**Kick-off: joint drive for the anchored forceps**

We are a start-up building a keyhole-surgery forceps that hangs from magnets outside the patient. Surgeons at two hospitals will bench-test the first instruments this year. We need a cable-driven bevel gear actuator that lies along the forceps and moves one joint. We plan 30 a year.

**What it must do**
- Pull 14 N on the joint's 8 mm pulley, in either direction.
- Turn the joint 40° each way, and sweep all 80° within 1 s.
- Let the controller place the joint within 2°.
- Run from our isolated 6 V supply on no more than 0.65 W. The controller has a six-way socket at 1.0 mm pitch.
- Last 300 hours of motion. Our own workshop must be able to replace a worn cable.

**What it fits into**
- The forceps' housing clamps an 8 mm round. It keys on four flats, 7 mm across, over the first 2.2 mm behind the clamp's front face. Seen from the front, they are turned 14° clockwise from square with the output's axis.
- The output turns on an axis square to the clamp's, crossing it 6.7 mm ahead of that face. There the housing has a boss 3.2 mm across and 0.4 mm high, its face 4.85 mm from the clamp's axis. A shoulder screw, 2 h6 × M1.6, comes through it.
- The cable leaves forwards. The housing can hold guides for it.
- Room: 10 mm wide, 11 mm high, and 55 mm back from the output's axis, leads apart.
- Mass: 12 g at most, since the magnets carry it.

**Where it works**
- The housing seals it from the body.
- It is sterilised in ethylene oxide, never steam.
- The anchoring magnets put up to 90 mT across it.

**Money**
Aim for 900 dollars a drive, with no more than 3,000 dollars of tooling. Processes and suppliers are open.

## Design

**What the joint asks for**

On a 4 mm pulley radius, 40° is 2.8 mm of cable each way, and 80° in 1 s is 5.6 mm/s. The load cases are 14 N in either direction, a short peak at the motor's current limit, and a 90 mT cross field.

**Pulling both ways within 4.85 mm of height**

1. **One cable, two opposed runs.** A single run with a return spring would need a spring that pulls 14 N by itself, so the motor would have to pull 28 N the other way. Instead, one cable winds in on one side of a drum and pays out on the other.

2. **The drum is the back of the driven gear.** A separate drum would need its own seat and height. The drum is 4.9 mm across, so a 0.25 mm cable runs at 2.575 mm radius and 14 N takes 14 × 2.575 = 36 mN m. The wheel turns 75° each way, short of where a run meets its own turn. That gives 3.37 mm, or 48° at the joint.

3. **Mitre gears of module 0.3 with 20 teeth.** Groove and flange end 4.75 mm from the motor's axis, 0.1 mm short of the boss's face. A pitch radius of 3.5 mm instead of 3.0, with the same metal behind the teeth, would push them to about 5.25 mm, where the housing round the boss begins. At 2.5 mm the flank stress below would rise to about 1,250 MPa.

4. **Both gears in stainless 420 at 54 HRC.** The pair and the wheel's bearing pass about 78%, so the shaft needs 36/0.78 = 46 mN m. At the 2.65 mm mean radius a tooth carries 17.4 N. The flank sees 189 × 2.495 × √(2 × 17.4/7.49) = 1,020 MPa. Bronze on bronze would see 760 MPa against about 400 allowed. Titanium nitride and PFPE grease keep the like steels from galling.

5. **Teeth cut, not moulded.** Metal injection moulding needs a mould for each gear, which 3,000 dollars of tooling won't cover. At 30 pairs a year the gaps are milled one by one with form cutters, and each pair is lapped together.

**Keeping the tooth force off a small gearhead**

6. **A bought gearmotor.** A custom motor would break the cost aim. An 8 mm coreless motor with a 256:1 planetary gearhead needs 46/(256 × 0.65) = 0.28 mN m at the rotor. The current limit of 0.1 A gives 58 mN m at the shaft, so the gearhead is specified for 60. A wheel speed of 180°/s takes 7,680 rpm.

7. **The gear gets its own shaft and bearings.** An 8 mm gearhead bears about 8 N from the side, and the teeth give 17 to 22 N. Two 692 ball bearings stand 4.0 mm apart, with the tooth 6.0 mm ahead of the front one. That one carries 17.4 × 10/4 = 44 N, and 55 N at the peak, of its 99 N static rating. The shaft is 2 mm in both bearings and 1.5 mm in the gear.

8. **Bonded outer rings.** A rigid coupling joins this shaft to the gearhead's. Play in the bearing seats would let the shaft tilt until it leaned on the gearhead's bush. The rings are therefore bonded in a 6.02 mm bore, and the inner rings are picked to fit the journal without play.

9. **An aluminium housing.** It holds both bearings and the gearhead's pilot in one bore. Steel would add 0.26 cm³ × 5.2 g/cm³ = 1.35 g and use up most of the mass margin.

**A pivot sunk in the wheel**

10. **Bronze bush on a hard axle.** Bare stainless shouldn't run on bare stainless, so a phosphor bronze bush is pressed into the wheel. It runs on a ground 420 axle with 0.01 mm of play. Its edges are estimated to bear 21 MPa, and 26 at the peak, of about 40 allowed. Mesh thrust holds the bush against the axle's head, and a pressed collar below leaves 0.05 mm of end play.

**Anchoring and tightening the cable**

11. **Laced and potted.** The tungsten rope goes up through a hole in the flange, over it and down a slot, and is potted in epoxy. Heat frees it, so a cable is changed without opening the pivot. With the friction of the turns on the drum, the anchor should hold about 37 N; each wheel is proved at 28 N.

12. **A turnbuckle, no spring.** It sets 9 N in both runs. At the current limit they differ by up to 58 × 0.78/2.575 = 17.6 N, so the slack one keeps 0.2 N by estimate; the lower current limit asked for below must add to that. A spring would give where the motor's sensor can't see it. The barrel comes no nearer than 1.6 mm to its guide.

**Counting turns beside strong magnets**

13. **Hall latch on the rotor.** Four counts a rotor turn make 1,024 a wheel turn, or 0.23° at the joint. The latch isn't in the model yet, only its board and magnet. A sensor at the joint would need its own wires out along the instrument.

14. **A soft magnetic screen.** Housing and cap are stainless 430. A 0.75 mm wall carries 90 mT × 8/0.75 = 0.96 T, and under 3 mT should remain inside, beside the code magnet's 32 mT.

**Making 30 a year**

- Gears: turned; driving gear's bore broached; teeth milled, hardened; wheel's bore ground; lapped, coated outside.
- Axle, output shaft: turned, milled, hardened, ground. Coupling: turned, broached, hardened.
- Bush, collar, spacer, distance tube, encoder housing and cap: turned; the cap is then drilled.
- Bearing housing: turned, flats milled, anodised.
- Turnbuckle: turned from 3 mm hexagon bar.
- Encoder board: etched and assembled.
- Bought: gearmotor, bearings, code magnet, rope, sleeves, PTFE guides, lock nut, grommets, plug.

**Assembly and service**

1. Press the bush into the wheel and ream it. Lace, pot and prove the cable.
2. Put the greased axle through and press on the collar. Screw the axle to the forceps.
3. Push the bearings and spacer on the output shaft, and bond the coupling against them.
4. Bond the housing over the rings, add the distance tube, and bond in the gearmotor. The motor turns slowly until the epoxy gels.
5. Bond on the gear, then the code magnet and encoder housing. Solder the board and its six leads, and bond the cap and grommets.
6. Slide the drive into mesh with the teeth paired as lapped, set 0.03 mm of backlash, clamp and grease. Fit the plug.
7. Thread guides and turnbuckle, crimp the sleeves, tension and lock. Tension again after running in.

**Check against the brief**

- 14 N both ways: not shown yet. 38 mN m rated gives 14.8 N, at the same radius all through the travel, but on estimated efficiencies; the pull has to be measured before release.
- 40° each way: met, 48°.
- 80° in 1 s: met by calculation, 0.7 s at 180°/s. At 14 N that takes 0.28 mN m × 804 rad/s + (0.08 A)² × 20 Ω = 0.35 W, of the 0.48 W that 6 V brings.
- Within 2°: to be tested. Counts give 0.23° and mesh backlash 0.37°; the gearhead's play and the cable's stretch may take the other 1.4°. The gearmotor's specification still needs a limit on play.
- 6 V, 0.65 W: met by calculation at 14 N, with (0.08 + 0.008) A × 6 V = 0.53 W; open at the current limit. There (0.1 + 0.008) A × 6 V = 0.648 W leaves almost nothing for the limit's tolerance, so it must be set lower. The plug has six ways at 1.0 mm.
- Clamp, flats, boss and screw: met. 8 mm round; flats 7 mm across, 2.2 mm long, turned 14° clockwise; axes crossing 6.7 mm ahead; axle head 3.2 mm across, 4.85 mm up, bored 2 H7 × M1.6. Both runs leave forwards.
- Room: met. 8.4 mm wide and 9.7 mm high at most, over the lock nut's corners; 48.7 mm back, over the grommets, leads and plug apart.
- 12 g: met on paper. The estimate is 9 g; the pieces add up to about 10.
- 300 hours: to be tested, the motor's brushes above all.
- Cable change: provided for by the potting; to be tested.
- Ethylene oxide: to be tested.
- 90 mT: to be tested. Beside the board the screen is only 0.4 mm thick, where the same sum gives 1.8 T, more than this steel carries. But that neck is just 0.8 mm long, and the steel on both sides shares its flux. Taken with 1 mm of 0.75 mm wall in front and 1 mm of housing and cap behind, 0.83 mm thick together, it carries 90 mT × 8 × 2.8/(0.75 + 0.8 × 0.4 + 0.83) = 1.06 T, of the 1.4 T or so that stainless 430 can. The motor has to be tested in that field too.
- 900 dollars a drive and 3,000 dollars of tooling: not costed; quotes for gearmotor, gears and cutters are needed before release. The bought gearmotor, bar stock and absence of moulds serve it.

Trade-offs, and what stays open:
- At the current limit the flanks reach 1,140 MPa, inside the 1,030 to 1,190 band where such steel begins to tire. That isn't settled: at 14 N they are only 1% below the band, with nothing added for uneven contact along the teeth. Flank life has to be worked out with that; if it falls short, the 1 mm face must widen.
- The gearhead has 2 mN m in hand at the peak, and none if it passes over 67%. The lower current limit has to cover that too.
- If the shaft cures touching the gearhead's bush, the bush may take 6 to 7 N of its 8.
- There is no brake; gearhead friction and the position loop hold the joint. I accept that for the bench tests only: with the current off, friction alone may not hold, since 65% forwards means about 2 − 1/0.65 = 46% backwards, and the joint could drop what it holds in a patient. Cutting the bridge's supply would leave the motor free to run back, so the controller's stop switch must change M+ over from the bridge to M-. That shorts the motor, even with the supply dead. It slows the joint but doesn't hold it; how fast the joint then sinks under 14 N has to be measured before use in a patient. Holding the joint when the 6 V supply fails, which use in a patient also needs, is missed. It takes a reserve battery in that supply; how long this must carry drive and controller, and how it takes over before the count of turns is lost, has to be worked out with the supply's owner. The model has neither the battery nor the stop switch: both lie outside the drive, and the controller still has to be given that changeover contact.

design.py (build123d, millimetres) builds the pieces and their assembly, and ends with product, the parts list, where each made piece names the folder of its shop programs. Its other words: bodies: what moves as one, the first standing still; joins: how the copies of a body hold; joints: a tree, each at 0 in the pose drawn; flexible: thin and springy; couples: gears, screws, belts and cables; cables: drawn only; order: each copy with the way it comes from, and how far; show: about six seconds of the product at work; stands: false if it is held, hung or bolted down; mounted: what a wall, door or bench holds; part_of: the larger machine; in_place: wound, tied or threaded where it sits; yearly: how many are made in a year; spec: the ratings, loads, sizes and flows of such a product; drives: what moves each axis; tools: tool points with their payload. Part 1 of 2:

FILE: design.py
"""Cable-driven bevel gear actuator of a magnetically anchored surgical forceps.

A bought 8 mm gearmotor turns a mitre pair, through a nose with two ball bearings. The driven gear is also
a cable wheel: it winds one run of a cable in while it pays the other out. The forceps' housing holds nose,
axle and guides, and seals them from the body; the whole is sterilised cold, with ethylene oxide.
"""
from functools import cache
from math import acos, asin, atan, cos, degrees, pi, radians, sin, tan

from build123d import *


# ---- Fits on the diameter, and the chamfers that lead into them
RUNNING_PLAY, GROUND_PLAY, PRESS, GLUE_GAP, PLASTIC_GLUE_GAP = 0.03, 0.01, 0.02, 0.03, 0.1
LEAD_IN, EDGE_BREAK = 0.08, 0.04

# ---- Mitre pair. Heights run along a gear's axis, from the common apex of the cones.
MODULE, TEETH, FACE_WIDTH, PRESSURE_ANGLE, CONE_ANGLE = 0.3, 20, 1.0, 20, 45
BACKLASH = 0.03  # at the pitch circle; set by shims on the axle and by sliding the nose in the forceps' clamp
MESH_TURN = -1  # both gears stand this far off a tooth's centre
PITCH_R = MODULE * TEETH / 2
CONE_DISTANCE = PITCH_R / sin(radians(CONE_ANGLE))
TOE = 1 - FACE_WIDTH / CONE_DISTANCE  # the small end of a tooth against its large end
ADDENDUM, DEDENDUM = (depth * MODULE * sin(radians(CONE_ANGLE)) for depth in (1, 1.25))
HEEL_TIP = (PITCH_R + ADDENDUM, PITCH_R - ADDENDUM)  # (radius, height)
HEEL_ROOT = (PITCH_R - DEDENDUM, PITCH_R + DEDENDUM)
TOE_TIP, TOE_ROOT = ((r * TOE, h * TOE) for r, h in (HEEL_TIP, HEEL_ROOT))
ROOT_CONE, FACE_CONE = (atan(r / h) for r, h in (HEEL_ROOT, HEEL_TIP))
BASE_CONE = asin(sin(radians(CONE_ANGLE)) * cos(radians(PRESSURE_ANGLE)))

# ---- Driving gear
GEAR_BACK = 3.7
GEAR_FIRST_GAP = 180 / TEETH
BOND_GAP = 0.02  # round the shaft, for retaining compound
MOUTH_D, MOUTH_ANGLE = 1.7, 120  # a D bore's lead-in

# ---- Gear with cable wheel
COLLAR_D, DRUM_D = 5.4, 4.9
FLANGE_D, FLANGE_T, FLANGE_UNDER = 6.5, 0.5, 4.25
GROOVE_W = 0.55  # 0.05 wider than its two turns, so that they don't pinch
COLLAR_TOP = FLANGE_UNDER - GROOVE_W
WHEEL_TOP = FLANGE_UNDER + FLANGE_T
WHEEL_FIRST_GAP = 0
ANCHOR_D, ANCHOR_R, ANCHOR_ANGLE = 1.0, DRUM_D / 2, -22  # the upper turn's hole through the flange
NOTCH_START, NOTCH_SWEEP = 12, 14  # the lower turn's slot runs on down the drum, so that the upper run winds over it
WHEEL_BORE = 3.3  # ground H6 after hardening; it seats the bush, and the axle's head lies in it
COLLAR_RECESS_D, COLLAR_RECESS_FLOOR = 3.5, 2.85

# ---- The wheel's bush, from the floor of the collar's recess to the thrust face
WHEEL_BUSH_BORE = 2.7  # reamed H7 after pressing, and each axle is ground to suit its wheel
WHEEL_BUSH_PRESS, WHEEL_BUSH_TOP = 0.03, 4.6
WHEEL_BUSH_D = WHEEL_BORE + WHEEL_BUSH_PRESS

# ---- Wheel axle with its collar, sunk in the wheel
END_PLAY, RECESS_PLAY = 0.05, 0.1
STAND_OFF = 0.1  # of the axle's head over the wheel, which keeps the wheel off the forceps' boss
AXLE_D = WHEEL_BUSH_BORE - GROUND_PLAY
AXLE_HEAD_D, AXLE_TOP = WHEEL_BORE - RECESS_PLAY, WHEEL_TOP + STAND_OFF
AXLE_SHOULDER = COLLAR_RECESS_FLOOR - END_PLAY
AXLE_COLLAR_D, AXLE_COLLAR_BORE, AXLE_COLLAR_T = COLLAR_RECESS_D - RECESS_PLAY, 2.3, 0.3
AXLE_SPIGOT_D, AXLE_FOOT = AXLE_COLLAR_BORE + PRESS, AXLE_SHOULDER - AXLE_COLLAR_T
PILOT_D, PILOT_L = 2, 0.6  # H7, for a precision shoulder screw 2 h6 x M1.6
SLOT_W, SLOT_DEPTH = 0.4, 0.25  # ISO 2380 blade 0.4 x 2
THREAD_D, THREAD_PITCH = 1.6, 0.35  # ISO metric M1.6, in the axle and in the tension adjuster

# ---- Cable
CABLE_D = 0.25
CABLE_BEND = 3 * CABLE_D
CABLE_STRETCHED_D, CABLE_BEDDING = 0.246, 0.02  # it thins, and beds into the drum, while it is being tensioned
CABLE_R = (DRUM_D + CABLE_D) / 2
UPPER_RUN = COLLAR_TOP + (GROOVE_W + CABLE_D) / 2
LOWER_RUN = UPPER_RUN - CABLE_D
BIGHT = WHEEL_TOP + CABLE_D / 2
# The corners of its way up the hole, over the flange and down the slot, as radius, angle and height
LACING = [(2.62, -27, UPPER_RUN), (2.55, -16, BIGHT), (2.35, 7, BIGHT), (2.3, 17, LOWER_RUN), (2.59, 35, LOWER_RUN)]
WHEEL_RANGE = 75  # each way, short of where a run meets its own turn; 48 degrees on an 8 mm pulley, for a joint that needs 40
FEED = radians(CABLE_R)  # mm of cable a degree
STROKE = WHEEL_RANGE * FEED

# ---- Guides, tension adjuster and end sleeves; x from the wheel's axis
RUN_X, GUIDE_X, GUIDE_D, GUIDE_BORE, GUIDE_L = 7.5, 12.5, 1.0, 0.4, 2
SLEEVE_D, SLEEVE_BORE, SLEEVE_L, CRIMP_L = 1.0, 0.33, 1.5, 1.1
BARREL_X, BARREL_L, BARREL_FLOOR, BARREL_THREAD_L, HEX_AF = 19.5, 7.2, 0.6, 4.4, 3
BARREL_CORE_D, ROPE_HOLE = THREAD_D - THREAD_PITCH, 0.6
SCREW_L, SCREW_HEAD_L, SCREW_OUT, SCREW_CHAMFER, SCREW_RUN_OUT = 6, 1.2, 3.5, 0.2, 0.9
NUT_AF, NUT_T = 3.2, 1.0  # ISO 4035 M1.6
SCREW_HEAD_X = BARREL_X + BARREL_L + SCREW_OUT
BARREL_STOP_X, SCREW_STOP_X = BARREL_X + BARREL_FLOOR, SCREW_HEAD_X - SCREW_L - SLEEVE_L
END_X = 46  # the runs are cut to the forceps' length, and drawn with just enough free cable to wrap its pulley

# ---- The motor's nose, outside. Its pieces run along z, from its face toward the gear.
MOTOR_D, FACE_TO_APEX = 8, 6.7
FLATS_AF, FLATS_L, FLATS_TURN = 7, 2.2, -14
BOSS_D, BOSS_L = 3, 1.4
SHAFT_D, SHAFT_END = 1.5, 6
SHAFT_FLAT = 0.55  # axis to the driving flat, whose end is the gear's stop
GEAR_SEAT = FACE_TO_APEX - GEAR_BACK + (MOUTH_D - SHAFT_D) / 2 / tan(radians(MOUTH_ANGLE / 2))
AXIS_Z = MOTOR_D / 2

# ---- The nose, inside. It takes the mesh's side load, of which an 8 mm gearhead's own bearing bears a third at most
BEARING_BORE, BEARING_D, BEARING_W = 2, 6, 2.3  # ball bearing 692, static rating 99 N; picked to push on the h5 journal without play
BEARING_SEAT_D = BEARING_D + BOND_GAP  # H7; the outer rings are bonded, since play would lean the shaft on the gearhead's bush
INNER_RING_D, OUTER_RING_BORE, BALL_D, BEARING_PLAY = 3.1, 4.9, 1.2, 0.005
GAP, NOSE_WALL, BOSS_BORE, NOSE_RECESS_L = 0.05, 0.8, 2.2, 0.45
SHAFT_COLLAR_D, SHAFT_COLLAR_L, TANG_L = 3, 0.35, 1.5
SPACER_D, SPACER_BORE, SPACER_L = BEARING_D - RUNNING_PLAY, 5, 1.7
BEARINGS_END = -NOSE_WALL - 2 * BEARING_W - SPACER_L
BEARING_PLACES = (-NOSE_WALL - BEARING_W / 2, BEARINGS_END + BEARING_W / 2)
SHOULDER_ROOM, FACE_ROOM = 0.25, 0.2  # at the journal's end and the housing's, so that coupling and pilot always land on the rings
JOURNAL_END, TANG_END = BEARINGS_END + SHOULDER_ROOM, BEARINGS_END - TANG_L
COUPLING_D, COUPLING_L = 3, 3.35
TUBE_L = COUPLING_L + 2 * GAP
SPIGOT_D, SPIGOT_L, STUB_L = BEARING_D - BOND_GAP, 1.2, 1.7  # the gearhead's 6 mm pilot, and its shaft beyond that
GEARHEAD_FACE = BEARINGS_END - TUBE_L - SPIGOT_L
NOSE_END = GEARHEAD_FACE + FACE_ROOM

# ---- Bought gearhead: four planetary stages in one ring gear. Its pieces run along z from its own face
STAGES, PLANETS, FINE_MODULE, SUN_TEETH, RING_TEETH = 4, 3, 0.15, 15, 45
STAGE_RATIO = 1 + RING_TEETH // SUN_TEETH
PLANET_R = FINE_MODULE * SUN_TEETH  # planets and suns have the same teeth
RING_ADDENDUM = 0.7  # shortened, to clear the planets' roots
FINE_BACKLASH = 0.02
FLANGE_SEAT_D, FRONT_FLANGE_T, MOTOR_FLANGE_T, BUSH_D = 7.3, 0.6, 2, 3
CARRIER_D, CARRIER_T, PLANET_W, PLANET_BORE = 6, 0.6, 1.2, 0.7
PIN_D, PIN_L = PLANET_BORE - GROUND_PLAY, 1.0
WASHER_D, WASHER_BORE, WASHER_T = 6.4, 2.7, 0.1
STAGE_L = CARRIER_T + PLANET_W + WASHER_T + 2 * GAP
SUN_L, SUN_SEAT = 1.6, 0.35  # it is pressed so far into its carrier, and welded
FIRST_CARRIER = -FRONT_FLANGE_T - 2 * GAP
GEARHEAD_L = STAGES * STAGE_L + MOTOR_FLANGE_T - FIRST_CARRIER

# ---- Coreless motor. Its pieces and the encoder's run along z from the gearhead's rear face
MOTOR_THREAD_D, MOTOR_THREAD_L = 5.5, 1.8
CAN_END, CAN_WALL = -12, 0.6
CAN_BORE = MOTOR_D - 2 * CAN_WALL
STEM_D, STEM_END = 2.6, -9
ROTOR_BUSH_D, ROTOR_BUSH_L, ROTOR_SHAFT_D = 1.8, 1.2, 0.8
MAGNET_D, MAGNET_L = 4.8, 6.5  # N42, two poles
WINDING_D, WINDING_BORE, WINDING_L = 6.5, 5.1, 8.5
HUB_FRONT, HUB_T, COMMUTATOR_D, COMMUTATOR_L, SEGMENTS = -9.3, 0.7, 1.6, 1.6, 5
BRUSH_CAP_IN, BRUSH_CAP_RIM, BRUSH_CAP_SPIGOT, BRUSH_ROOM_D, BRUSH_ROOM_L = 1.7, 0.4, 0.8, 6.2, 1.5
BRUSH_T, BRUSH_W, TERMINAL_D = 0.08, 0.8, 0.4
MOTOR_END = CAN_END - BRUSH_CAP_RIM
PINION_BACK = MOTOR_FLANGE_T + GAP + WASHER_T

# ---- Encoder
CODE_MAGNET_D, CODE_MAGNET_T, CODE_MAGNET_BACK = 3, 1, -14.4
BOARD_D, BOARD_T, BOARD_FRONT = 7, 0.8, -16.5
PAD_R, PAD_HOLE, LEAD_PITCH_ANGLE = 2.5, 0.5, 26
ENCODER_SEAT_D, ENCODER_BORE, ENCODER_END = 7.2, 6.5, -18.3
CAP_T, CAP_ROOM_D, CAP_HOLE = 0.4, 6.3, 0.8
CAP_SPIGOT_D, CAP_SPIGOT_L = ENCODER_SEAT_D - GLUE_GAP, BOARD_FRONT - BOARD_T - ENCODER_END
LEAD_D = 0.5  # AWG 32, PTFE: the finest that the plug's contacts crimp
GROMMET_L, GROMMET_OUT = 1.6, 0.8
GROMMET_END = ENCODER_END - CAP_T - GROMMET_OUT
LEADS = {"M+": "red", "B": "green", "GND": "blue", "A": "yellow", "+6V": "orange", "M-": "black"}
LEAD_ANGLES = [-90 + LEAD_PITCH_ANGLE * (k - (len(LEADS) - 1) / 2) for k in range(len(LEADS))]
PLUG_W, PLUG_H, PLUG_L, PLUG_PITCH, PLUG_HOLE, PLUG_X = 7, 2.8, 5, 1.0, 0.6, -56  # JST SH, six ways

# ---- Ratings at the wheel. The gearhead passes 65 %; the greased mitre pair and wheel bearing together 78 %, at a friction of 0.15.
# A pull of 14 N takes 0.046 N m at the shaft, and 0.08 A. The driver's limit of 0.1 A gives the peak; it homes at half of that.
# At 14 N and at the limit, in turn:
#   the wheel's bush bears 21 and 26 MPa at its edges, of the 40 that greased wrought bronze takes;
#   the tight run carries 16 and 18 N of the cable's 90.
RATED_NM, PEAK_NM, SPEED, PULL_N = 0.038, 0.043, 180, 14
GEARHEAD_PEAK_NM, MOTOR_OHMS = 0.058, 20


def polar(radius, angle, *height):
    return (radius * cos(radians(angle)), radius * sin(radians(angle)), *height)


def bevel_flank(cone):
    """The ray from the apex along one flank of a tooth gap at this cone angle: a spherical involute."""
    def roll(angle):
        angle = max(angle, BASE_CONE)
        return acos(cos(angle) / cos(BASE_CONE)) / sin(BASE_CONE) - acos(tan(BASE_CONE) / tan(angle))

    half_gap = (pi + BACKLASH / MODULE) / (2 * TEETH) + roll(cone) - roll(radians(CONE_ANGLE))
    return Vector(sin(cone) * cos(half_gap), sin(cone) * sin(half_gap), cos(cone))


@cache
def bevel_gap():
    """One tooth gap, on +x, running out past toe and heel."""
    pitch_line = Vector(sin(radians(CONE_ANGLE)), 0, cos(radians(CONE_ANGLE)))
    rays = [bevel_flank(ROOT_CONE), *(bevel_flank(BASE_CONE + (FACE_CONE - BASE_CONE) * k / 6) for k in range(8))]
    with BuildPart() as gap:
        for distance in (CONE_DISTANCE - FACE_WIDTH - MODULE, CONE_DISTANCE + MODULE):
            plane = Plane(pitch_line * distance, (0, 1, 0), pitch_line)
            right = [plane.to_local_coords(ray * (distance / ray.dot(pitch_line))) for ray in rays]
            left = [Vector(-point.X, point.Y) for point in right]
            with BuildSketch(plane):
                with BuildLine():
                    Spline(right[1:])
                    Polyline(right[1], right[0], left[0], left[1])
                    Spline(left[1:])
                    Line(left[-1], right[-1])
                make_face()
        loft(ruled=True)
    return gap.part


def on_back_cone(height):
    return (2 * PITCH_R - height, height)


@cache
def spur_outline(teeth, addendum=1.0, dedendum=1.25, backlash=FINE_BACKLASH):
    """A spur gear of the gearhead, with a tooth on +x."""
    pitch = FINE_MODULE * teeth / 2
    base, tip, root = pitch * cos(radians(PRESSURE_ANGLE)), pitch + addendum * FINE_MODULE, pitch - dedendum * FINE_MODULE

    def involute(radius):
        angle = acos(min(base / radius, 1))
        return tan(angle) - angle

    def flank(radius, side):
        half = (pi * FINE_MODULE - backlash) / (4 * pitch) + involute(pitch) - involute(radius)
        return polar(radius, side * degrees(half))

    with BuildSketch() as tooth:
        with BuildLine():
            for side in (1, -1):
                Line((0, 0), flank(max(base, root), side))
                ThreePointArc(*(flank(radius, side) for radius in (max(base, root), pitch, tip)))
            Line(flank(tip, 1), flank(tip, -1))
        make_face()
    with BuildSketch() as outline:
        Circle(root)
        with PolarLocations(0, teeth):
            add(tooth.sketch)
    return outline.sketch


def ring(outside, bore, length):
    """A plain ring that stands on z = 0."""
    with BuildPart() as part:
        with BuildSketch():
            Circle(outside / 2)
            Circle(bore / 2, mode=Mode.SUBTRACT)
        extrude(amount=length)
    return part.part


def round_edges(part, diameter, *heights):
    return [edge for edge in part.edges().filter_by(GeomType.CIRCLE)
            if abs(2 * edge.radius - diameter) < 1e-4 and any(abs(edge.arc_center.Z - z) < 1e-4 for z in heights)]


# ======== Made pieces

def d_bore_outline():
    with BuildSketch() as bore:  # a D for the shaft's flat
        Circle((SHAFT_D + BOND_GAP) / 2)
        with Locations((0, SHAFT_FLAT + BOND_GAP / 2)):
            Rectangle(SHAFT_D, SHAFT_D, align=(Align.CENTER, Align.MIN), mode=Mode.SUBTRACT)
    return bore.sketch


def make_bevel_gear():
    """Hardened, lapped with its wheel, and coated like it.

    It slips on, so that the ball bearings see no press force. The flat drives it, and retaining compound takes up the play.
    """
    with BuildPart() as gear:
        with BuildSketch(Plane.XZ):
            Polygon((0, TOE_ROOT[1]), TOE_ROOT, TOE_TIP, HEEL_TIP, on_back_cone(GEAR_BACK), (0, GEAR_BACK), align=None)
        revolve(axis=Axis.Z)
        with PolarLocations(0, TEETH, GEAR_FIRST_GAP):
            add(bevel_gap(), mode=Mode.SUBTRACT)
        extrude(d_bore_outline(), amount=GEAR_BACK, mode=Mode.SUBTRACT)
        with Locations((0, 0, GEAR_BACK)):
            CounterSinkHole(SHAFT_FLAT / 2, MOUTH_D / 2, counter_sink_angle=MOUTH_ANGLE)
    return gear.part


def anchor_hole():
    with BuildSketch(Plane.XY.offset(FLANGE_UNDER)) as hole:
        with Locations(polar(ANCHOR_R, ANCHOR_ANGLE)):
            Circle(ANCHOR_D / 2)
    return hole.sketch


def anchor_slot():
    with BuildSketch(Plane.XY.offset(COLLAR_TOP)) as slot:
        with BuildLine(mode=Mode.PRIVATE) as centre:
            CenterArc((0, 0), ANCHOR_R, NOTCH_START, NOTCH_SWEEP)
        SlotArc(centre.edge(), ANCHOR_D)
    return slot.sketch


def make_cable_wheel():
    """Hardened, and lapped with its bevel gear: the two stay a pair. Titanium nitride and PFPE grease keep the flanks from galling."""
    with BuildPart() as wheel:
        with BuildSketch(Plane.XZ):
            Polygon((COLLAR_RECESS_D / 2, TOE_ROOT[1]), TOE_ROOT, TOE_TIP, HEEL_TIP,
                    (COLLAR_D / 2, 2 * PITCH_R - COLLAR_D / 2), (COLLAR_D / 2, COLLAR_TOP),
                    (DRUM_D / 2, COLLAR_TOP), (DRUM_D / 2, FLANGE_UNDER),
                    (FLANGE_D / 2, FLANGE_UNDER), (FLANGE_D / 2, WHEEL_TOP),
                    (WHEEL_BORE / 2, WHEEL_TOP), (WHEEL_BORE / 2, COLLAR_RECESS_FLOOR),
                    (COLLAR_RECESS_D / 2, COLLAR_RECESS_FLOOR), align=None)
        revolve(axis=Axis.Z)
        extrude(anchor_hole(), amount=FLANGE_T, mode=Mode.SUBTRACT)
        extrude(anchor_slot(), amount=GROOVE_W + FLANGE_T, mode=Mode.SUBTRACT)
        mouths = wheel.faces().sort_by(Axis.Z)[-1].inner_wires().filter_by(lambda wire: wire.bounding_box().min.X > 0)
        chamfer(mouths.edges(), LEAD_IN)
        chamfer(round_edges(wheel, WHEEL_BORE, COLLAR_RECESS_FLOOR), EDGE_BREAK)
        with PolarLocations(0, TEETH, WHEEL_FIRST_GAP):
            add(bevel_gap(), mode=Mode.SUBTRACT)
    return wheel.part


def make_wheel_bush():
    """Pressed in from the teeth's side, until a stepped punch lands on the wheel's face, and reamed after pressing.

    Bore and thrust face run on the hardened axle, in PFPE grease.
    """
    with BuildPart() as bush:
        with Locations((0, 0, COLLAR_RECESS_FLOOR)):
            add(ring(WHEEL_BUSH_D, WHEEL_BUSH_BORE, WHEEL_BUSH_TOP - COLLAR_RECESS_FLOOR))
        chamfer(round_edges(bush, WHEEL_BUSH_D, WHEEL_BUSH_TOP) + round_edges(bush, WHEEL_BUSH_BORE, WHEEL_BUSH_TOP), EDGE_BREAK)
    return bush.part


def make_wheel_axle():
    """Hardened and ground. The mesh's thrust holds the wheel's bush against its head.

    The forceps' shoulder screw draws the head against a boss, which is no wider than the head and 0.4 high to clear the cable.
    The screw's shoulder lies in the boss's reamed hole and in the pilot: it places the axle, and takes the side load.
    A screwdriver in the slot holds the axle against the screw.
    """
    with BuildPart() as axle:
        for diameter, foot in ((AXLE_HEAD_D, WHEEL_BUSH_TOP), (AXLE_D, AXLE_SHOULDER), (AXLE_SPIGOT_D, AXLE_FOOT)):
            with BuildSketch(Plane.XY.offset(foot)):
                Circle(diameter / 2)
            extrude(amount=AXLE_TOP - foot)
        with Locations((0, 0, AXLE_TOP)):
            CounterBoreHole(THREAD_D / 2, PILOT_D / 2, PILOT_L)
        chamfer(round_edges(axle, AXLE_SPIGOT_D, AXLE_FOOT) + round_edges(axle, PILOT_D, AXLE_TOP), EDGE_BREAK)
        with BuildSketch(Plane.XY.offset(AXLE_FOOT)):
            Rectangle(AXLE_HEAD_D, SLOT_W)
        extrude(amount=SLOT_DEPTH, mode=Mode.SUBTRACT)
    return axle.part


def make_axle_collar():
    """Pressed to the axle's shoulder, it carries only the wheel's weight."""
    with BuildPart() as collar:
        add(ring(AXLE_COLLAR_D, AXLE_COLLAR_BORE, AXLE_COLLAR_T))
        chamfer(round_edges(collar, AXLE_COLLAR_BORE, AXLE_COLLAR_T), EDGE_BREAK)
    return collar.part


def make_adjuster_barrel():
    """A turnbuckle in the lower run: the sleeve on the wheel's cable swivels on its floor.

    Its 2.2 mm of travel set both runs to 9 N, so that neither goes slack at the peak; they are set again after running in.
    The loop has no spring, whose give the motor's encoder could not see.
    """
    with BuildPart() as barrel:
        with BuildSketch():
            RegularPolygon(HEX_AF / 2, 6, major_radius=False)
        extrude(amount=BARREL_L)
        for diameter, depth in ((THREAD_D, BARREL_THREAD_L), (BARREL_CORE_D, BARREL_L - BARREL_FLOOR), (ROPE_HOLE, BARREL_L)):
            with BuildSketch(Plane.XY.offset(BARREL_L)):
                Circle(diameter / 2)
            extrude(amount=-depth, mode=Mode.SUBTRACT)
        chamfer(round_edges(barrel, ROPE_HOLE, 0), LEAD_IN)
    return barrel.part


def make_tension_screw():
    """Hollow: the cable to the forceps' joint runs through it, and that cable's sleeve swivels on its tip."""
    with BuildPart() as screw:
        with BuildSketch():
            RegularPolygon(HEX_AF / 2, 6, major_radius=False)
        extrude(amount=SCREW_HEAD_L)
        with BuildSketch():
            Circle(THREAD_D / 2)
        extrude(amount=-SCREW_L)
        chamfer(round_edges(screw, THREAD_D, -SCREW_L), SCREW_CHAMFER)
        Hole(ROPE_HOLE / 2)
        chamfer(round_edges(screw, ROPE_HOLE, SCREW_HEAD_L), LEAD_IN)
    return screw.part


def make_bearing_housing():
    """One bore lines up both bearings and the gearhead, whose pilot shuts the outer rings against the floor.

    Epoxy bonds both outer rings and the pilot, and fills the gap at the gearhead's face; it cures under a weight, with the pilot on the distance tube.
    The motor turns the shaft slowly until it gels, so that the ball bearings and the gearhead's bush find one line.
    """
    with BuildPart() as housing:
        with BuildSketch(Plane.XZ):
            Polygon((BOSS_BORE / 2, BOSS_L), (BOSS_D / 2, BOSS_L), (BOSS_D / 2, 0), (MOTOR_D / 2, 0), (MOTOR_D / 2, NOSE_END),
                    (BEARING_SEAT_D / 2, NOSE_END), (BEARING_SEAT_D / 2, -NOSE_WALL), (OUTER_RING_BORE / 2, -NOSE_WALL),
                    (OUTER_RING_BORE / 2, NOSE_RECESS_L - NOSE_WALL), (BOSS_BORE / 2, NOSE_RECESS_L - NOSE_WALL), align=None)
        revolve(axis=Axis.Z)
        chamfer(round_edges(housing, BEARING_SEAT_D, NOSE_END), 2 * LEAD_IN)
        with BuildSketch():
            Circle(MOTOR_D)
            Rectangle(FLATS_AF, FLATS_AF, mode=Mode.SUBTRACT)
        extrude(amount=-FLATS_L, mode=Mode.SUBTRACT)
    return housing.part


def flat_relief(start, end):
    """What a driving flat takes off a shaft."""
    with BuildPart() as relief:
        with Locations((0, SHAFT_FLAT, start)):
            Box(SHAFT_D, SHAFT_D, end - start, align=(Align.CENTER, Align.MIN, Align.MIN))
    return relief.part


def make_output_shaft():
    """Hardened and ground. It keeps the bearings' diameter as far as the boss's end, and its collar puts the gear's thrust on the front one."""
    with BuildPart() as shaft:
        for diameter, start, end in ((SHAFT_D, TANG_END, SHAFT_END), (BEARING_BORE, JOURNAL_END, BOSS_L),
                                     (SHAFT_COLLAR_D, -NOSE_WALL, SHAFT_COLLAR_L - NOSE_WALL)):
            with BuildSketch(Plane.XY.offset(start)):
                Circle(diameter / 2)
            extrude(amount=end - start)
        chamfer(round_edges(shaft, SHAFT_D, SHAFT_END), EDGE_BREAK)
        chamfer(round_edges(shaft, SHAFT_D, TANG_END) + round_edges(shaft, BEARING_BORE, JOURNAL_END), LEAD_IN)
        for start, end in ((GEAR_SEAT, SHAFT_END), (TANG_END, JOURNAL_END)):
            add(flat_relief(start, end), mode=Mode.SUBTRACT)
    return shaft.part


def make_shaft_coupling():
    """Hardened like both shafts, whose flats drive it. Bonded on them, and against the rear bearing, it passes the torque without play."""
    with BuildPart() as coupling:
        with BuildSketch():
            Circle(COUPLING_D / 2)
            add(d_bore_outline(), mode=Mode.SUBTRACT)
        extrude(amount=COUPLING_L)
        with Locations(Plane.XY.offset(COUPLING_L), -Plane.XY):
            CounterSinkHole(SHAFT_FLAT / 2, MOUTH_D / 2, counter_sink_angle=MOUTH_ANGLE)
    return coupling.part


def make_bearing_spacer():
    return ring(SPACER_D, SPACER_BORE, SPACER_L)


def make_distance_tube():
    """Round the coupling, from the rear bearing to the gearhead's pilot."""
    return ring(SPACER_D, SPACER_BORE, TUBE_L)


def make_encoder_housing():
    """A sleeve on the motor's brush cap, with a shoulder for the board.

    Soft magnetic: with its cap and the motor's can it screens the Hall latch from the forceps' anchoring magnets.
    A cross field of 90 mT puts 1 T in its wall, and leaves under 3 mT inside, beside the code magnet's 32.
    """
    with BuildPart() as housing:
        with BuildSketch(Plane.XY.offset(ENCODER_END)):
            Circle(MOTOR_D / 2)
            Circle(ENCODER_BORE / 2, mode=Mode.SUBTRACT)
        extrude(amount=MOTOR_END - ENCODER_END)
        with BuildSketch(Plane.XY.offset(BOARD_FRONT)):
            Circle(ENCODER_SEAT_D / 2)
        extrude(amount=ENCODER_END - BOARD_FRONT, mode=Mode.SUBTRACT)
        chamfer(round_edges(housing, ENCODER_SEAT_D, ENCODER_END), 2 * LEAD_IN)
    return housing.part


def make_encoder_board():
    with BuildPart() as board:
        with BuildSketch():
            Circle(BOARD_D / 2)
            with Locations(*(polar(PAD_R, angle) for angle in (0, 180, *LEAD_ANGLES))):
                Circle(PAD_HOLE / 2, mode=Mode.SUBTRACT)
        extrude(amount=BOARD_T)
    return board.part


def make_encoder_cap():
    """It shuts the screen, and its spigot holds the board on the housing's shoulder, outside the pads."""
    with BuildPart() as cap:
        with BuildSketch():
            Circle(MOTOR_D / 2)
            with Locations(*(polar(PAD_R, angle) for angle in LEAD_ANGLES)):
                Circle(CAP_HOLE / 2, mode=Mode.SUBTRACT)
        extrude(amount=-CAP_T)
        add(ring(CAP_SPIGOT_D, CAP_ROOM_D, CAP_SPIGOT_L))
        chamfer(round_edges(cap, CAP_SPIGOT_D, CAP_SPIGOT_L) + round_edges(cap, MOTOR_D, -CAP_T), 2 * LEAD_IN)
    return cap.part


# ======== The bought gearhead. Its gears and pins are hardened, and it comes greased and shut.

def make_gearhead_flange():
    with BuildPart() as flange:
        for diameter, length in ((FLANGE_SEAT_D, -FRONT_FLANGE_T), (SPIGOT_D, SPIGOT_L)):
            with BuildSketch():
                Circle(diameter / 2)
            extrude(amount=length)
        chamfer(round_edges(flange, SPIGOT_D, SPIGOT_L), LEAD_IN)
        Hole(BUSH_D / 2)
    return flange.part


def make_gearhead_bush():
    return ring(BUSH_D, SHAFT_D + RUNNING_PLAY, FRONT_FLANGE_T + SPIGOT_L)


def make_ring_gear():
    """An open tube, with a seat for a flange at each end."""
    with BuildPart() as ring_gear:
        with BuildSketch():
            Circle(MOTOR_D / 2)
            add(spur_outline(RING_TEETH, addendum=1.25, dedendum=RING_ADDENDUM, backlash=-FINE_BACKLASH), mode=Mode.SUBTRACT)
        extrude(amount=-GEARHEAD_L)
        for start, length in ((0, -FRONT_FLANGE_T), (-GEARHEAD_L, MOTOR_FLANGE_T)):
            with BuildSketch(Plane.XY.offset(start)):
                Circle(FLANGE_SEAT_D / 2)
            extrude(amount=length, mode=Mode.SUBTRACT)
    return ring_gear.part


def carrier_plate():
    """The plate hangs under z = 0, and its planet pins under the plate."""
    with BuildPart() as carrier:
        with BuildSketch():
            Circle(CARRIER_D / 2)
        extrude(amount=-CARRIER_T)
        with BuildSketch(Plane.XY.offset(-CARRIER_T)):
            with PolarLocations(PLANET_R, PLANETS):
                Circle(PIN_D / 2)
        extrude(amount=-PIN_L)
        chamfer(round_edges(carrier, PIN_D, -CARRIER_T - PIN_L), LEAD_IN)
    return carrier.part


def make_gearhead_shaft():
    """One piece with the last stage's carrier."""
    with BuildPart() as shaft:
        with Locations((0, 0, FIRST_CARRIER)):
            add(carrier_plate())
        with BuildSketch(Plane.XY.offset(FIRST_CARRIER)):
            Circle(SHAFT_D / 2)
        extrude(amount=SPIGOT_L + STUB_L - FIRST_CARRIER)
        chamfer(round_edges(shaft, SHAFT_D, SPIGOT_L + STUB_L), LEAD_IN)
        add(flat_relief(SPIGOT_L, SPIGOT_L + STUB_L), mode=Mode.SUBTRACT)
    return shaft.part


def make_carrier():
    with BuildPart() as carrier:
        add(carrier_plate())
        extrude(spur_outline(SUN_TEETH), amount=-CARRIER_T, mode=Mode.SUBTRACT)
    return carrier.part


def fine_gear(length, bore=0):
    with BuildPart() as gear:
        extrude(spur_outline(SUN_TEETH), amount=length)
        if bore:
            Hole(bore / 2)
    return gear.part


def make_sun_gear():
    return fine_gear(SUN_L)


def make_planet():
    with BuildPart() as planet:
        add(fine_gear(PLANET_W, PLANET_BORE))
        chamfer(round_edges(planet, PLANET_BORE, PLANET_W), EDGE_BREAK)
    return planet.part


def make_thrust_washer():
    """One lies behind each stage's planets."""
    return ring(WASHER_D, WASHER_BORE, WASHER_T)


def make_motor_flange():
    return ring(FLANGE_SEAT_D, MOTOR_THREAD_D, MOTOR_FLANGE_T)


# ======== The bought motor, with its pinion

def make_motor_pinion():
    return fine_gear(PLANET_W, ROTOR_SHAFT_D)


def make_motor_can():
    """The can returns the flux; its hollow stem carries the magnet and both bushes."""
    floor, nose = -CAN_WALL, MOTOR_THREAD_D / 2
    with BuildPart() as can:
        with BuildSketch(Plane.XZ):
            Polygon((ROTOR_BUSH_D / 2, MOTOR_THREAD_L), (nose, MOTOR_THREAD_L), (nose, 0),
                    (MOTOR_D / 2, 0), (MOTOR_D / 2, CAN_END), (CAN_BORE / 2, CAN_END), (CAN_BORE / 2, floor),
                    (STEM_D / 2, floor), (STEM_D / 2, STEM_END), (ROTOR_BUSH_D / 2, STEM_END), align=None)
        revolve(axis=Axis.Z)
    return can.part


def make_motor_magnet():
    return ring(MAGNET_D, STEM_D, MAGNET_L)


def make_rotor_bush():
    return ring(ROTOR_BUSH_D, ROTOR_SHAFT_D + RUNNING_PLAY, ROTOR_BUSH_L)


def make_rotor_shaft():
    with BuildPart() as shaft:
        with BuildSketch(Plane.XY.offset(CODE_MAGNET_BACK)):
            Circle(ROTOR_SHAFT_D / 2)
        extrude(amount=PINION_BACK + PLANET_W - CODE_MAGNET_BACK)
    return shaft.part


def make_winding():
    return ring(WINDING_D, WINDING_BORE, WINDING_L)


def make_commutator():
    """The hub of the bell winding, with the slotted commutator behind it."""
    with BuildPart() as commutator:
        with BuildSketch():
            Circle(WINDING_BORE / 2)
        extrude(amount=-HUB_T)
        with BuildSketch(Plane.XY.offset(-HUB_T)):
            Circle(COMMUTATOR_D / 2)
            with PolarLocations(COMMUTATOR_D / 2, SEGMENTS):
                Rectangle(4 * BRUSH_T, BRUSH_T, mode=Mode.SUBTRACT)
        extrude(amount=-COMMUTATOR_L)
        Hole(ROTOR_SHAFT_D / 2)
    return commutator.part


def make_brush_cap():
    with BuildPart() as cap:
        for diameter, start, length in ((CAN_BORE, CAN_END, BRUSH_CAP_IN), (MOTOR_D, MOTOR_END, BRUSH_CAP_RIM),
                                        (ENCODER_BORE - PLASTIC_GLUE_GAP, MOTOR_END - BRUSH_CAP_SPIGOT, BRUSH_CAP_SPIGOT)):
            with BuildSketch(Plane.XY.offset(start)):
                Circle(diameter / 2)
            extrude(amount=length)
        with BuildSketch(Plane.XY.offset(CAN_END + BRUSH_CAP_IN)):
            Circle(BRUSH_ROOM_D / 2)
        extrude(amount=-BRUSH_ROOM_L, mode=Mode.SUBTRACT)
        with BuildSketch(Plane.XY.offset(CAN_END)):
            Circle(ROTOR_SHAFT_D / 2 + 2 * GAP)
            with PolarLocations(PAD_R, 2):
                Circle(TERMINAL_D / 2)
        extrude(amount=BRUSH_CAP_IN, both=True, mode=Mode.SUBTRACT)
    return cap.part


def make_brush():
    """A leaf that lies against the commutator, on a terminal pin that reaches through the encoder's board."""
    top = HUB_FRONT - HUB_T - (COMMUTATOR_L - BRUSH_W) / 2
    with BuildPart() as brush:
        with BuildSketch(Plane.XY.offset(top)):
            with Locations(Location((PAD_R, 0, 0), -degrees(asin((COMMUTATOR_D + BRUSH_T) / 2 / PAD_R)))):
                Rectangle(PAD_R + BRUSH_W / 2, BRUSH_T, align=(Align.MAX, Align.CENTER))
        extrude(amount=-BRUSH_W)
        with BuildSketch(Plane.XY.offset(top)):
            with Locations((PAD_R, 0)):
                Circle(TERMINAL_D / 2)
        extrude(amount=BOARD_FRONT - BOARD_T - TERMINAL_D - top)
    return brush.part


# ======== Other bought pieces

def make_outer_ring():
    with BuildPart() as outer:
        with Locations((0, 0, -BEARING_W / 2)):
            add(ring(BEARING_D, OUTER_RING_BORE, BEARING_W))
        Torus((INNER_RING_D + OUTER_RING_BORE) / 4, (BALL_D + BEARING_PLAY) / 2, mode=Mode.SUBTRACT)
    return outer.part


def make_inner_ring():
    with BuildPart() as inner:
        with Locations((0, 0, -BEARING_W / 2)):
            add(ring(INNER_RING_D, BEARING_BORE, BEARING_W))
        Torus((INNER_RING_D + OUTER_RING_BORE) / 4, BALL_D / 2)
    return inner.part


def make_code_magnet():
    return ring(CODE_MAGNET_D, ROTOR_SHAFT_D + GLUE_GAP, CODE_MAGNET_T)


@cache
def make_cable_turns():
    """The middle of the cable: a turn each way round the drum, and between them the bight over the flange.

    It is laced slack, and hole and slot are potted with medical epoxy, cast flush against PTFE tape round the drum.
    The 3.2 mm so bonded hold 25 N, and 37 N with the turns' friction; each wheel is proved at 28 N.
    Heat softens the epoxy, so that a cable is changed without opening the wheel's bearing."""
    leave, meet = (angle + way * degrees(acos(CABLE_R / radius)) for (radius, angle, _), way in ((LACING[0], -1), (LACING[-1], 1)))
    with BuildPart() as cable:
        with BuildLine() as path:
            ThreePointArc(*(polar(CABLE_R, angle, UPPER_RUN) for angle in (90, 180, leave)))
            FilletPolyline(polar(CABLE_R, leave, UPPER_RUN), *(polar(*corner) for corner in LACING), polar(CABLE_R, meet, LOWER_RUN),
                           radius=CABLE_BEND)
            ThreePointArc(*(polar(CABLE_R, angle, LOWER_RUN) for angle in (meet, 180, -90)))
        with BuildSketch(Plane((0, CABLE_R, UPPER_RUN), z_dir=(-1, 0, 0))):
            Circle(CABLE_STRETCHED_D / 2)
        sweep(path=path.wire())
    return cable.part


def straight_cable(length):
    with BuildPart() as cable:
        with BuildSketch():
            Circle(CABLE_D / 2)
        extrude(amount=length)
    return cable.part


def make_upper_run():
    """The same cable as the turns, from beyond the wheel on: it stays flexible, and wraps the pulley of the forceps' joint."""
    return straight_cable(END_X + SLEEVE_L - RUN_X)


def make_lower_run():
    """The same cable as the turns, from beyond the wheel to the adjuster."""
    return straight_cable(BARREL_STOP_X + SLEEVE_L - RUN_X)


def make_tail_cable():
    """From the adjuster round the other side of the forceps' pulley."""
    return straight_cable(END_X + SLEEVE_L - SCREW_STOP_X)


def make_cable_guide():
    return ring(GUIDE_D, GUIDE_BORE, GUIDE_L)


def make_end_sleeve():
    """A stop on a cable's end, which lies in the adjuster or in a pocket of the forceps' pulley. Only the crimp closes its wider bore."""
    with BuildPart() as sleeve:
        add(ring(SLEEVE_D, SLEEVE_BORE, SLEEVE_L))
        chamfer(round_edges(sleeve, SLEEVE_BORE, 0, SLEEVE_L), LEAD_IN)
        with Locations((0, 0, (SLEEVE_L - CRIMP_L) / 2)):
            add(ring(SLEEVE_D, CABLE_D, CRIMP_L))
    return sleeve.part


def make_lock_nut():
    with BuildPart() as nut:
        with BuildSketch():
            RegularPolygon(NUT_AF / 2, 6, major_radius=False)
        extrude(amount=NUT_T)
        Hole(THREAD_D / 2)
    return nut.part


def make_lead_grommet():
    """Bonded round its lead and in the cap, it keeps the lead off the steel and takes the pull off its pad."""
    return ring(CAP_HOLE - GLUE_GAP, LEAD_D, GROMMET_L)


def make_plug():
    """Leads enter at z = 0; the two ribs key it in its socket."""
    rib = PLUG_PITCH / 2
    with BuildPart() as plug:
        with BuildSketch():
            Rectangle(PLUG_W, PLUG_H)
        extrude(amount=-PLUG_L)
        with Locations((0, PLUG_H / 2, -PLUG_L)):
            Box(PLUG_W - 2 * rib, rib, PLUG_L - 3 * rib, align=(Align.CENTER, Align.MAX, Align.MIN), mode=Mode.SUBTRACT)
        with GridLocations(PLUG_PITCH, 0, len(LEADS), 1):
            Hole(PLUG_HOLE / 2)
    return plug.part


# ======== Places

APEX = Pos(0, 0, AXIS_Z)
ALONG_X = Rot(0, 90, 0) * Rot(0, 0, 90)  # a piece's z along the motor, its y up
NOSE = APEX * Pos(-FACE_TO_APEX, 0, 0) * Rot(FLATS_TURN, 0, 0) * Rot(0, 90, 0)
GEARHEAD = NOSE * Pos(0, 0, GEARHEAD_FACE)
MOTOR = APEX * Pos(GEARHEAD_FACE - FACE_TO_APEX - GEARHEAD_L, 0, 0) * ALONG_X
WHEEL = APEX * Rot(0, 0, MESH_TURN)
UPPER, LOWER = (CABLE_R, AXIS_Z + UPPER_RUN), (-CABLE_R, AXIS_Z + LOWER_RUN)  # y and z of the two runs


def carrier_turn(stage):
    """Stage 0 is the output shaft, and the rotor comes after the last stage."""
    return (MESH_TURN - FLATS_TURN) * STAGE_RATIO ** stage


def carrier_place(stage):
    return GEARHEAD * Pos(0, 0, FIRST_CARRIER - stage * STAGE_L) * Rot(0, 0, carrier_turn(stage))


def planet_place(stage, k):
    return (carrier_place(stage) * Rot(0, 0, k * 360 / PLANETS) * Pos(PLANET_R, 0, -CARRIER_T - GAP - PLANET_W)
            * Rot(0, 0, (1 - STAGE_RATIO) * carrier_turn(stage)))


def on_run(x, run):
    return Pos(x, *run) * ALONG_X

if __name__ == "__main__":
    planet, carrier, sun_gear, washer = make_planet(), make_carrier(), make_sun_gear(), make_thrust_washer()
    outer_ring, inner_ring, rotor_bush, brush = make_outer_ring(), make_inner_ring(), make_rotor_bush(), make_brush()
    guide, sleeve, grommet = make_cable_guide(), make_end_sleeve(), make_lead_grommet()
    output = NOSE * Rot(0, 0, carrier_turn(0))
    assembly = Compound(children=[
        APEX * Rot(MESH_TURN, 0, 0) * Rot(0, -90, 0) * make_bevel_gear(),  # Bevel gear-1
        WHEEL * make_cable_wheel(),  # Cable wheel-1
        WHEEL * make_wheel_bush(),  # Wheel bush-1
        APEX * make_cable_turns(),  # Cable turns-1
        APEX * make_wheel_axle(),  # Wheel axle-1
        APEX * Pos(0, 0, AXLE_FOOT) * make_axle_collar(),  # Axle collar-1
        *[on_run(GUIDE_X, run) * guide for run in (UPPER, LOWER)],  # Cable guide
        on_run(RUN_X, UPPER) * make_upper_run(),  # Upper run-1
        on_run(RUN_X, LOWER) * make_lower_run(),  # Lower run-1
        on_run(SCREW_STOP_X, LOWER) * make_tail_cable(),  # Tail cable-1
        *[on_run(END_X, run) * sleeve for run in (UPPER, LOWER)],  # End sleeve
        *[on_run(x, LOWER) * sleeve for x in (BARREL_STOP_X, SCREW_STOP_X)],  # End sleeve
        on_run(BARREL_X, LOWER) * make_adjuster_barrel(),  # Adjuster barrel-1
        on_run(BARREL_X + BARREL_L, LOWER) * make_lock_nut(),  # Lock nut-1
        on_run(SCREW_HEAD_X, LOWER) * make_tension_screw(),  # Tension screw-1
        NOSE * make_bearing_housing(),  # Bearing housing-1
        *[NOSE * Pos(0, 0, z) * outer_ring for z in BEARING_PLACES],  # Bearing outer ring
        *[output * Pos(0, 0, z) * inner_ring for z in BEARING_PLACES],  # Bearing inner ring
        NOSE * Pos(0, 0, BEARINGS_END + BEARING_W) * make_bearing_spacer(),  # Bearing spacer-1
        NOSE * Pos(0, 0, BEARINGS_END - TUBE_L) * make_distance_tube(),  # Distance tube-1
        output * make_output_shaft(),  # Output shaft-1
        output * Pos(0, 0, BEARINGS_END - COUPLING_L) * make_shaft_coupling(),  # Shaft coupling-1
        output * Pos(0, 0, GEARHEAD_FACE) * make_gearhead_shaft(),  # Gearhead shaft-1
        GEARHEAD * make_gearhead_flange(),  # Gearhead flange-1
        GEARHEAD * Pos(0, 0, -FRONT_FLANGE_T) * make_gearhead_bush(),  # Gearhead bush-1
        GEARHEAD * make_ring_gear(),  # Ring gear-1
        *[carrier_place(stage) * carrier for stage in range(1, STAGES)],  # Carrier
        *[carrier_place(stage) * Pos(0, 0, -SUN_SEAT) * sun_gear for stage in range(1, STAGES)],  # Sun gear
        *[planet_place(stage, k) * planet for stage in range(STAGES) for k in range(PLANETS)],  # Planet
        *[carrier_place(stage + 1) * Pos(0, 0, GAP / 2) * washer for stage in range(STAGES)],  # Thrust washer
        MOTOR * make_motor_flange(),  # Motor flange-1
        carrier_place(STAGES) * Pos(0, 0, GAP + WASHER_T) * make_motor_pinion(),  # Motor pinion-1
        MOTOR * make_motor_can(),  # Motor can-1
        MOTOR * Pos(0, 0, STEM_END) * make_motor_magnet(),  # Motor magnet-1
        *[MOTOR * Pos(0, 0, z) * rotor_bush for z in (MOTOR_FLANGE_T - ROTOR_BUSH_L, HUB_FRONT + GAP)],  # Rotor bush
        MOTOR * make_rotor_shaft(),  # Rotor shaft-1
        MOTOR * Pos(0, 0, HUB_FRONT - HUB_T) * make_winding(),  # Winding-1
        MOTOR * Pos(0, 0, HUB_FRONT) * make_commutator(),  # Commutator-1
        MOTOR * make_brush_cap(),  # Brush cap-1
        *[MOTOR * Rot(0, 0, angle) * brush for angle in (0, 180)],  # Brush
        MOTOR * Pos(0, 0, CODE_MAGNET_BACK) * make_code_magnet(),  # Code magnet-1
        MOTOR * make_encoder_housing(),  # Encoder housing-1
        MOTOR * Pos(0, 0, BOARD_FRONT - BOARD_T) * make_encoder_board(),  # Encoder board-1
        MOTOR * Pos(0, 0, ENCODER_END) * make_encoder_cap(),  # Encoder cap-1
        *[MOTOR * Pos(polar(PAD_R, angle, GROMMET_END)) * grommet for angle in LEAD_ANGLES],  # Lead grommet
        Pos(PLUG_X, 0, PLUG_H / 2) * ALONG_X * make_plug(),  # Plug-1
    ])

X, BACK, UP, DOWN = [1, 0, 0], [-1, 0, 0], [0, 0, 1], [0, 0, -1]
STEEL, HARD_STEEL, SCREEN_STEEL, SATIN = "stainless steel 303", "stainless steel 420", "stainless steel 430", "stainless steel"
ALUMINIUM, ANODISED = "aluminium 6061-T6", "anodised aluminium"
BRONZE = "phosphor bronze"  # hard-drawn CuSn8 bar, free of lead, which yields at 550 MPa
GEAR_HRC = 54  # 420 with 0.46 % of carbon (X46Cr13), hardened through in vacuum and tempered at 200 C
GEAR_FINISH = "golden titanium nitride"  # 2 microns, by a coater's PVD at 200 C at most; the bores stay bare
ROPE = "tungsten wire rope 0.25 mm, 7 x 19, prestretched, 90 N"
ROPE_FINISH = "dark grey paint"
BOUGHT_GEARMOTOR = "gearmotor 8 mm: coreless DC motor 6 V 0.5 W with rear shaft, planetary gearbox 256:1, 0.06 N m"
BOUGHT_BEARING = "ball bearing 692, 2 x 6 x 2.3, stainless, greased"
GEARMOTOR_PARTS = {  # count, finish, material, grams each
    "Gearhead flange": (1, SATIN, STEEL, 0.36),
    "Gearhead bush": (1, "bronze", "sintered bronze", 0.07),
    "Gearhead shaft": (1, SATIN, HARD_STEEL, 0.19),
    "Ring gear": (1, SATIN, HARD_STEEL, 1.05),
    "Carrier": (STAGES - 1, SATIN, HARD_STEEL, 0.12),
    "Sun gear": (STAGES - 1, SATIN, HARD_STEEL, 0.05),
    "Planet": (STAGES * PLANETS, SATIN, HARD_STEEL, 0.03),
    "Thrust washer": (STAGES, SATIN, "stainless spring steel 301", 0.02),
    "Motor flange": (1, SATIN, STEEL, 0.28),
    "Motor can": (1, SATIN, "steel DC01", 1.95),
    "Motor magnet": (1, "nickel", "neodymium magnet", 0.62),
    "Rotor bush": (2, "bronze", "sintered bronze", 0.02),
    "Rotor shaft": (1, SATIN, HARD_STEEL, 0.07),
    "Motor pinion": (1, SATIN, HARD_STEEL, 0.03),
    "Winding": (1, "copper", "copper", 0.62),
    "Commutator": (1, "copper", "copper", 0.06),
    "Brush cap": (1, "black plastic", "PBT-GF30", 0.1),
    "Brush": (2, "gold", "phosphor bronze", 0.01),
}
CARRIERS = ["output", *(f"carrier {stage}" for stage in range(1, STAGES)), "rotor"]
SUNS = [*(f"Sun gear-{stage}" for stage in range(1, STAGES)), "Motor pinion-1"]
GROMMETS = [f"Lead grommet-{n + 1}" for n in range(len(LEADS))]
PLANET_COPIES = [(stage, k, stage * PLANETS + k + 1) for stage in range(STAGES) for k in range(PLANETS)]


def thread(male, start, end):
    return {"threads": [{"male": male, "d": THREAD_D, "pitch": THREAD_PITCH, "from": [0, 0, start], "to": [0, 0, end]}]}


def lead(k, colour):
    def at(z):
        return list((MOTOR * Pos(polar(PAD_R, LEAD_ANGLES[k], z))).position)

    way = [PLUG_X, (k - (len(LEADS) - 1) / 2) * PLUG_PITCH, PLUG_H / 2]
    return {"d": LEAD_D, "finish": f"{colour} plastic", "through": [
        ["frame", at(BOARD_FRONT - BOARD_T), BACK], ["frame", at(GROMMET_END), BACK], ["frame", way, BACK]]}


def run(body, place):
    """From a point that never leaves the drum, over the tangent, to where the run is always straight."""
    y, z = place
    side = 1 if y > 0 else -1

    def wound(on, angle):
        return [on, polar(CABLE_R - CABLE_BEDDING, side * (90 + angle), z), polar(1, side * angle, 0)]

    return {"d": CABLE_D, "finish": ROPE_FINISH, "through": [
        wound("wheel", WHEEL_RANGE * 5 / 4), *(wound("frame", WHEEL_RANGE * k / 4) for k in range(4, -1, -1)), [body, [RUN_X, y, z], X]]}


product = {
    "name": "Cable-driven bevel gear actuator",
    "yearly": 30,
    "part_of": "magnetically anchored surgical forceps",
    "stands": False,
    # The forceps' housing clamps the nose and keys its flats, screws on the axle, and holds the guides between shoulders.
    "mounted": ["Bearing housing-1", "Wheel axle-1", "Cable guide-1", "Cable guide-2"],
    "pieces": {
        "Bevel gear": {"folder": "bevel_gear", "material": HARD_STEEL, "finish": GEAR_FINISH},
        "Cable wheel": {"folder": "cable_wheel", "material": HARD_STEEL, "finish": GEAR_FINISH},
        "Wheel bush": {"folder": "wheel_bush", "material": BRONZE, "finish": "bronze"},
        "Wheel axle": {"folder": "wheel_axle", "material": HARD_STEEL, "finish": SATIN, **thread(False, AXLE_FOOT, AXLE_TOP - PILOT_L)},
        "Axle collar": {"folder": "axle_collar", "material": STEEL, "finish": SATIN},
        "Adjuster barrel": {"folder": "adjuster_barrel", "material": ALUMINIUM, "finish": ANODISED,
                            **thread(False, BARREL_L - BARREL_THREAD_L, BARREL_L)},
        "Tension screw": {"folder": "tension_screw", "material": STEEL, "finish": SATIN, **thread(True, -SCREW_RUN_OUT, -SCREW_L)},
        "Bearing housing": {"folder": "bearing_housing", "material": ALUMINIUM, "finish": ANODISED},
        "Output shaft": {"folder": "output_shaft", "material": HARD_STEEL, "finish": SATIN},
        "Shaft coupling": {"folder": "shaft_coupling", "material": HARD_STEEL, "finish": SATIN},
        "Bearing spacer": {"folder": "bearing_spacer", "material": ALUMINIUM, "finish": "aluminium"},
        "Distance tube": {"folder": "distance_tube", "material": ALUMINIUM, "finish": "aluminium"},
        "Encoder housing": {"folder": "encoder_housing", "material": SCREEN_STEEL, "finish": SATIN},
        "Encoder board": {"folder": "encoder_board", "material": "FR4", "finish": "green plastic"},
        "Encoder cap": {"folder": "encoder_cap", "material": SCREEN_STEEL, "finish": SATIN},
        **{name: {"bought": BOUGHT_GEARMOTOR, "finish": finish, "material": material, "grams": grams}
           for name, (_, finish, material, grams) in GEARMOTOR_PARTS.items()},
        **{name: {"bought": BOUGHT_BEARING, "finish": SATIN, "material": HARD_STEEL, "grams": grams}
           for name, grams in (("Bearing outer ring", 0.15), ("Bearing inner ring", 0.12))},
        "Code magnet": {"bought": "ring magnet 3 x 0.8 x 1, diametrically magnetised", "finish": "nickel", "material": "neodymium magnet", "grams": 0.05},
        **{name: {"bought": ROPE, "finish": ROPE_FINISH, "material": "tungsten", "grams": grams, "flexible": True}
           for name, grams in (("Cable turns", 0.014), ("Upper run", 0.022), ("Lower run", 0.008), ("Tail cable", 0.014))},
        "Cable guide": {"bought": "PTFE tube 1.0 x 0.4", "finish": "white plastic", "material": "PTFE", "grams": 0.003},
        "End sleeve": {"bought": "crimp stop sleeve 1.0 x 0.33 x 1.5, for 0.25 mm wire rope", "finish": SATIN, "material": "stainless steel 304", "grams": 0.01},
        "Lock nut": {"bought": "ISO4035 M1.6", "material": "stainless steel 304", "finish": SATIN},
        "Lead grommet": {"bought": "silicone tube 0.8 x 0.5", "finish": "black rubber", "material": "silicone", "grams": 0.001},
        "Plug": {"bought": "plug JST SHR-06V-S-B, six ways, 1 A", "finish": "white plastic", "material": "PA6", "grams": 0.1},
    },
    "bodies": {
        "frame": ["Bearing housing-1"],
        "wheel": ["Cable wheel-1", "Wheel bush-1", "Cable turns-1"],
        "output": ["Output shaft-1", "Bearing inner ring-1", "Bearing inner ring-2", "Bevel gear-1", "Shaft coupling-1", "Gearhead shaft-1"],
        **{CARRIERS[stage]: [f"Carrier-{stage}", f"Sun gear-{stage}"] for stage in range(1, STAGES)},
        **{f"planet {n}": [f"Planet-{n}"] for _, _, n in PLANET_COPIES},
        "rotor": ["Rotor shaft-1", "Motor pinion-1", "Winding-1", "Commutator-1", "Code magnet-1"],
        "upper end": ["Upper run-1", "End sleeve-1"],
        # as set, taut, and locked by the nut
        "lower end": ["Lower run-1", "End sleeve-3", "Adjuster barrel-1", "Lock nut-1", "Tension screw-1", "End sleeve-4", "Tail cable-1", "End sleeve-2"],
    },
    "joins": [
        ["Bevel gear-1", "Output shaft-1", "glue"],
        *[["Shaft coupling-1", shaft, "glue"] for shaft in ("Output shaft-1", "Gearhead shaft-1")],
        *[[f"Bearing outer ring-{n}", "Bearing housing-1", "glue"] for n in (1, 2)],
        ["Gearhead flange-1", "Bearing housing-1", "glue"],
        ["Wheel bush-1", "Cable wheel-1", "press"],
        ["Axle collar-1", "Wheel axle-1", "press"],
        ["Cable turns-1", "Cable wheel-1", "glue"],
        *[[f"End sleeve-{n}", f"{cable}-1", "crimp"] for n, cable in enumerate(("Upper run", "Tail cable", "Lower run", "Tail cable"), 1)],
        ["Code magnet-1", "Rotor shaft-1", "glue"],
        ["Encoder housing-1", "Brush cap-1", "glue"],
        ["Encoder cap-1", "Encoder housing-1", "glue"],
        *[[grommet, "Encoder cap-1", "glue"] for grommet in GROMMETS],
        ["Encoder board-1", "Brush-1", "solder"],
        ["Encoder board-1", "Brush-2", "solder"],
    ],
    # The controller keeps the wheel in its range, and finds its zero at the stop of the forceps' joint.
    # Carriers 1 to 3 have no bearing on the frame: they float between their planets
    "joints": [
        {"name": "wheel", "type": "hinge", "on": "frame", "moves": "wheel", "at": [0, 0, AXIS_Z + COLLAR_TOP], "axis": UP, "range": [-WHEEL_RANGE, WHEEL_RANGE]},
        *[{"name": name, "type": "hinge", "on": "frame", "moves": name, "at": list(carrier_place(stage).position), "axis": X}
          for stage, name in enumerate(CARRIERS)],
        *[{"name": f"planet {n}", "type": "hinge", "on": CARRIERS[stage], "moves": f"planet {n}", "at": list(planet_place(stage, k).position), "axis": X}
          for stage, k, n in PLANET_COPIES],
        *[{"name": name, "type": "slide", "on": "frame", "moves": name, "at": [GUIDE_X, *place], "axis": X, "range": [-STROKE, STROKE]}
          for name, place in (("upper end", UPPER), ("lower end", LOWER))],
    ],
    "couples": [
        {"follows": "output", "drive": "wheel", "ratio": 1, "between": ["Bevel gear-1", "Cable wheel-1"]},
        *[{"follows": f"planet {n}", "drive": CARRIERS[stage], "ratio": 1 - STAGE_RATIO, "between": [f"Planet-{n}", "Ring gear-1"]}
          for stage, _, n in PLANET_COPIES],
        *[{"follows": CARRIERS[stage + 1], "drive": CARRIERS[stage], "ratio": STAGE_RATIO, "between": [SUNS[stage], f"Planet-{stage * PLANETS + 1}"]}
          for stage in range(STAGES)],
        {"follows": "upper end", "drive": "wheel", "ratio": -FEED, "cable": True},
        {"follows": "lower end", "drive": "wheel", "ratio": FEED, "cable": True},
    ],
    "drives": [{"joint": "wheel", "by": ["Motor magnet-1", "Winding-1"], "rated": RATED_NM, "peak": PEAK_NM, "speed": SPEED, "brake": False}],
    "tools": [{"on": "End sleeve-1", "at": [END_X, *UPPER], "payload_kg": 1.4}],
    # One rail: 6 V from the isolated supply of the forceps' controller; 0.3 A with the motor stalled, limited to 0.1 A.
    # Motor: from the controller's H-bridge by M+ and M-, through the plug and the board to the two brushes.
    # Encoder: +6V and GND, 8 mA; its open-drain outputs A and B go to the controller's counter, which has the pull-ups.
    # The controller's stop switch cuts the bridge's supply. There is no brake: the position loop holds the wheel.
    "cables": [
        run("upper end", UPPER),
        run("lower end", LOWER),
        *[lead(k, colour) for k, colour in enumerate(LEADS.values())],
    ],
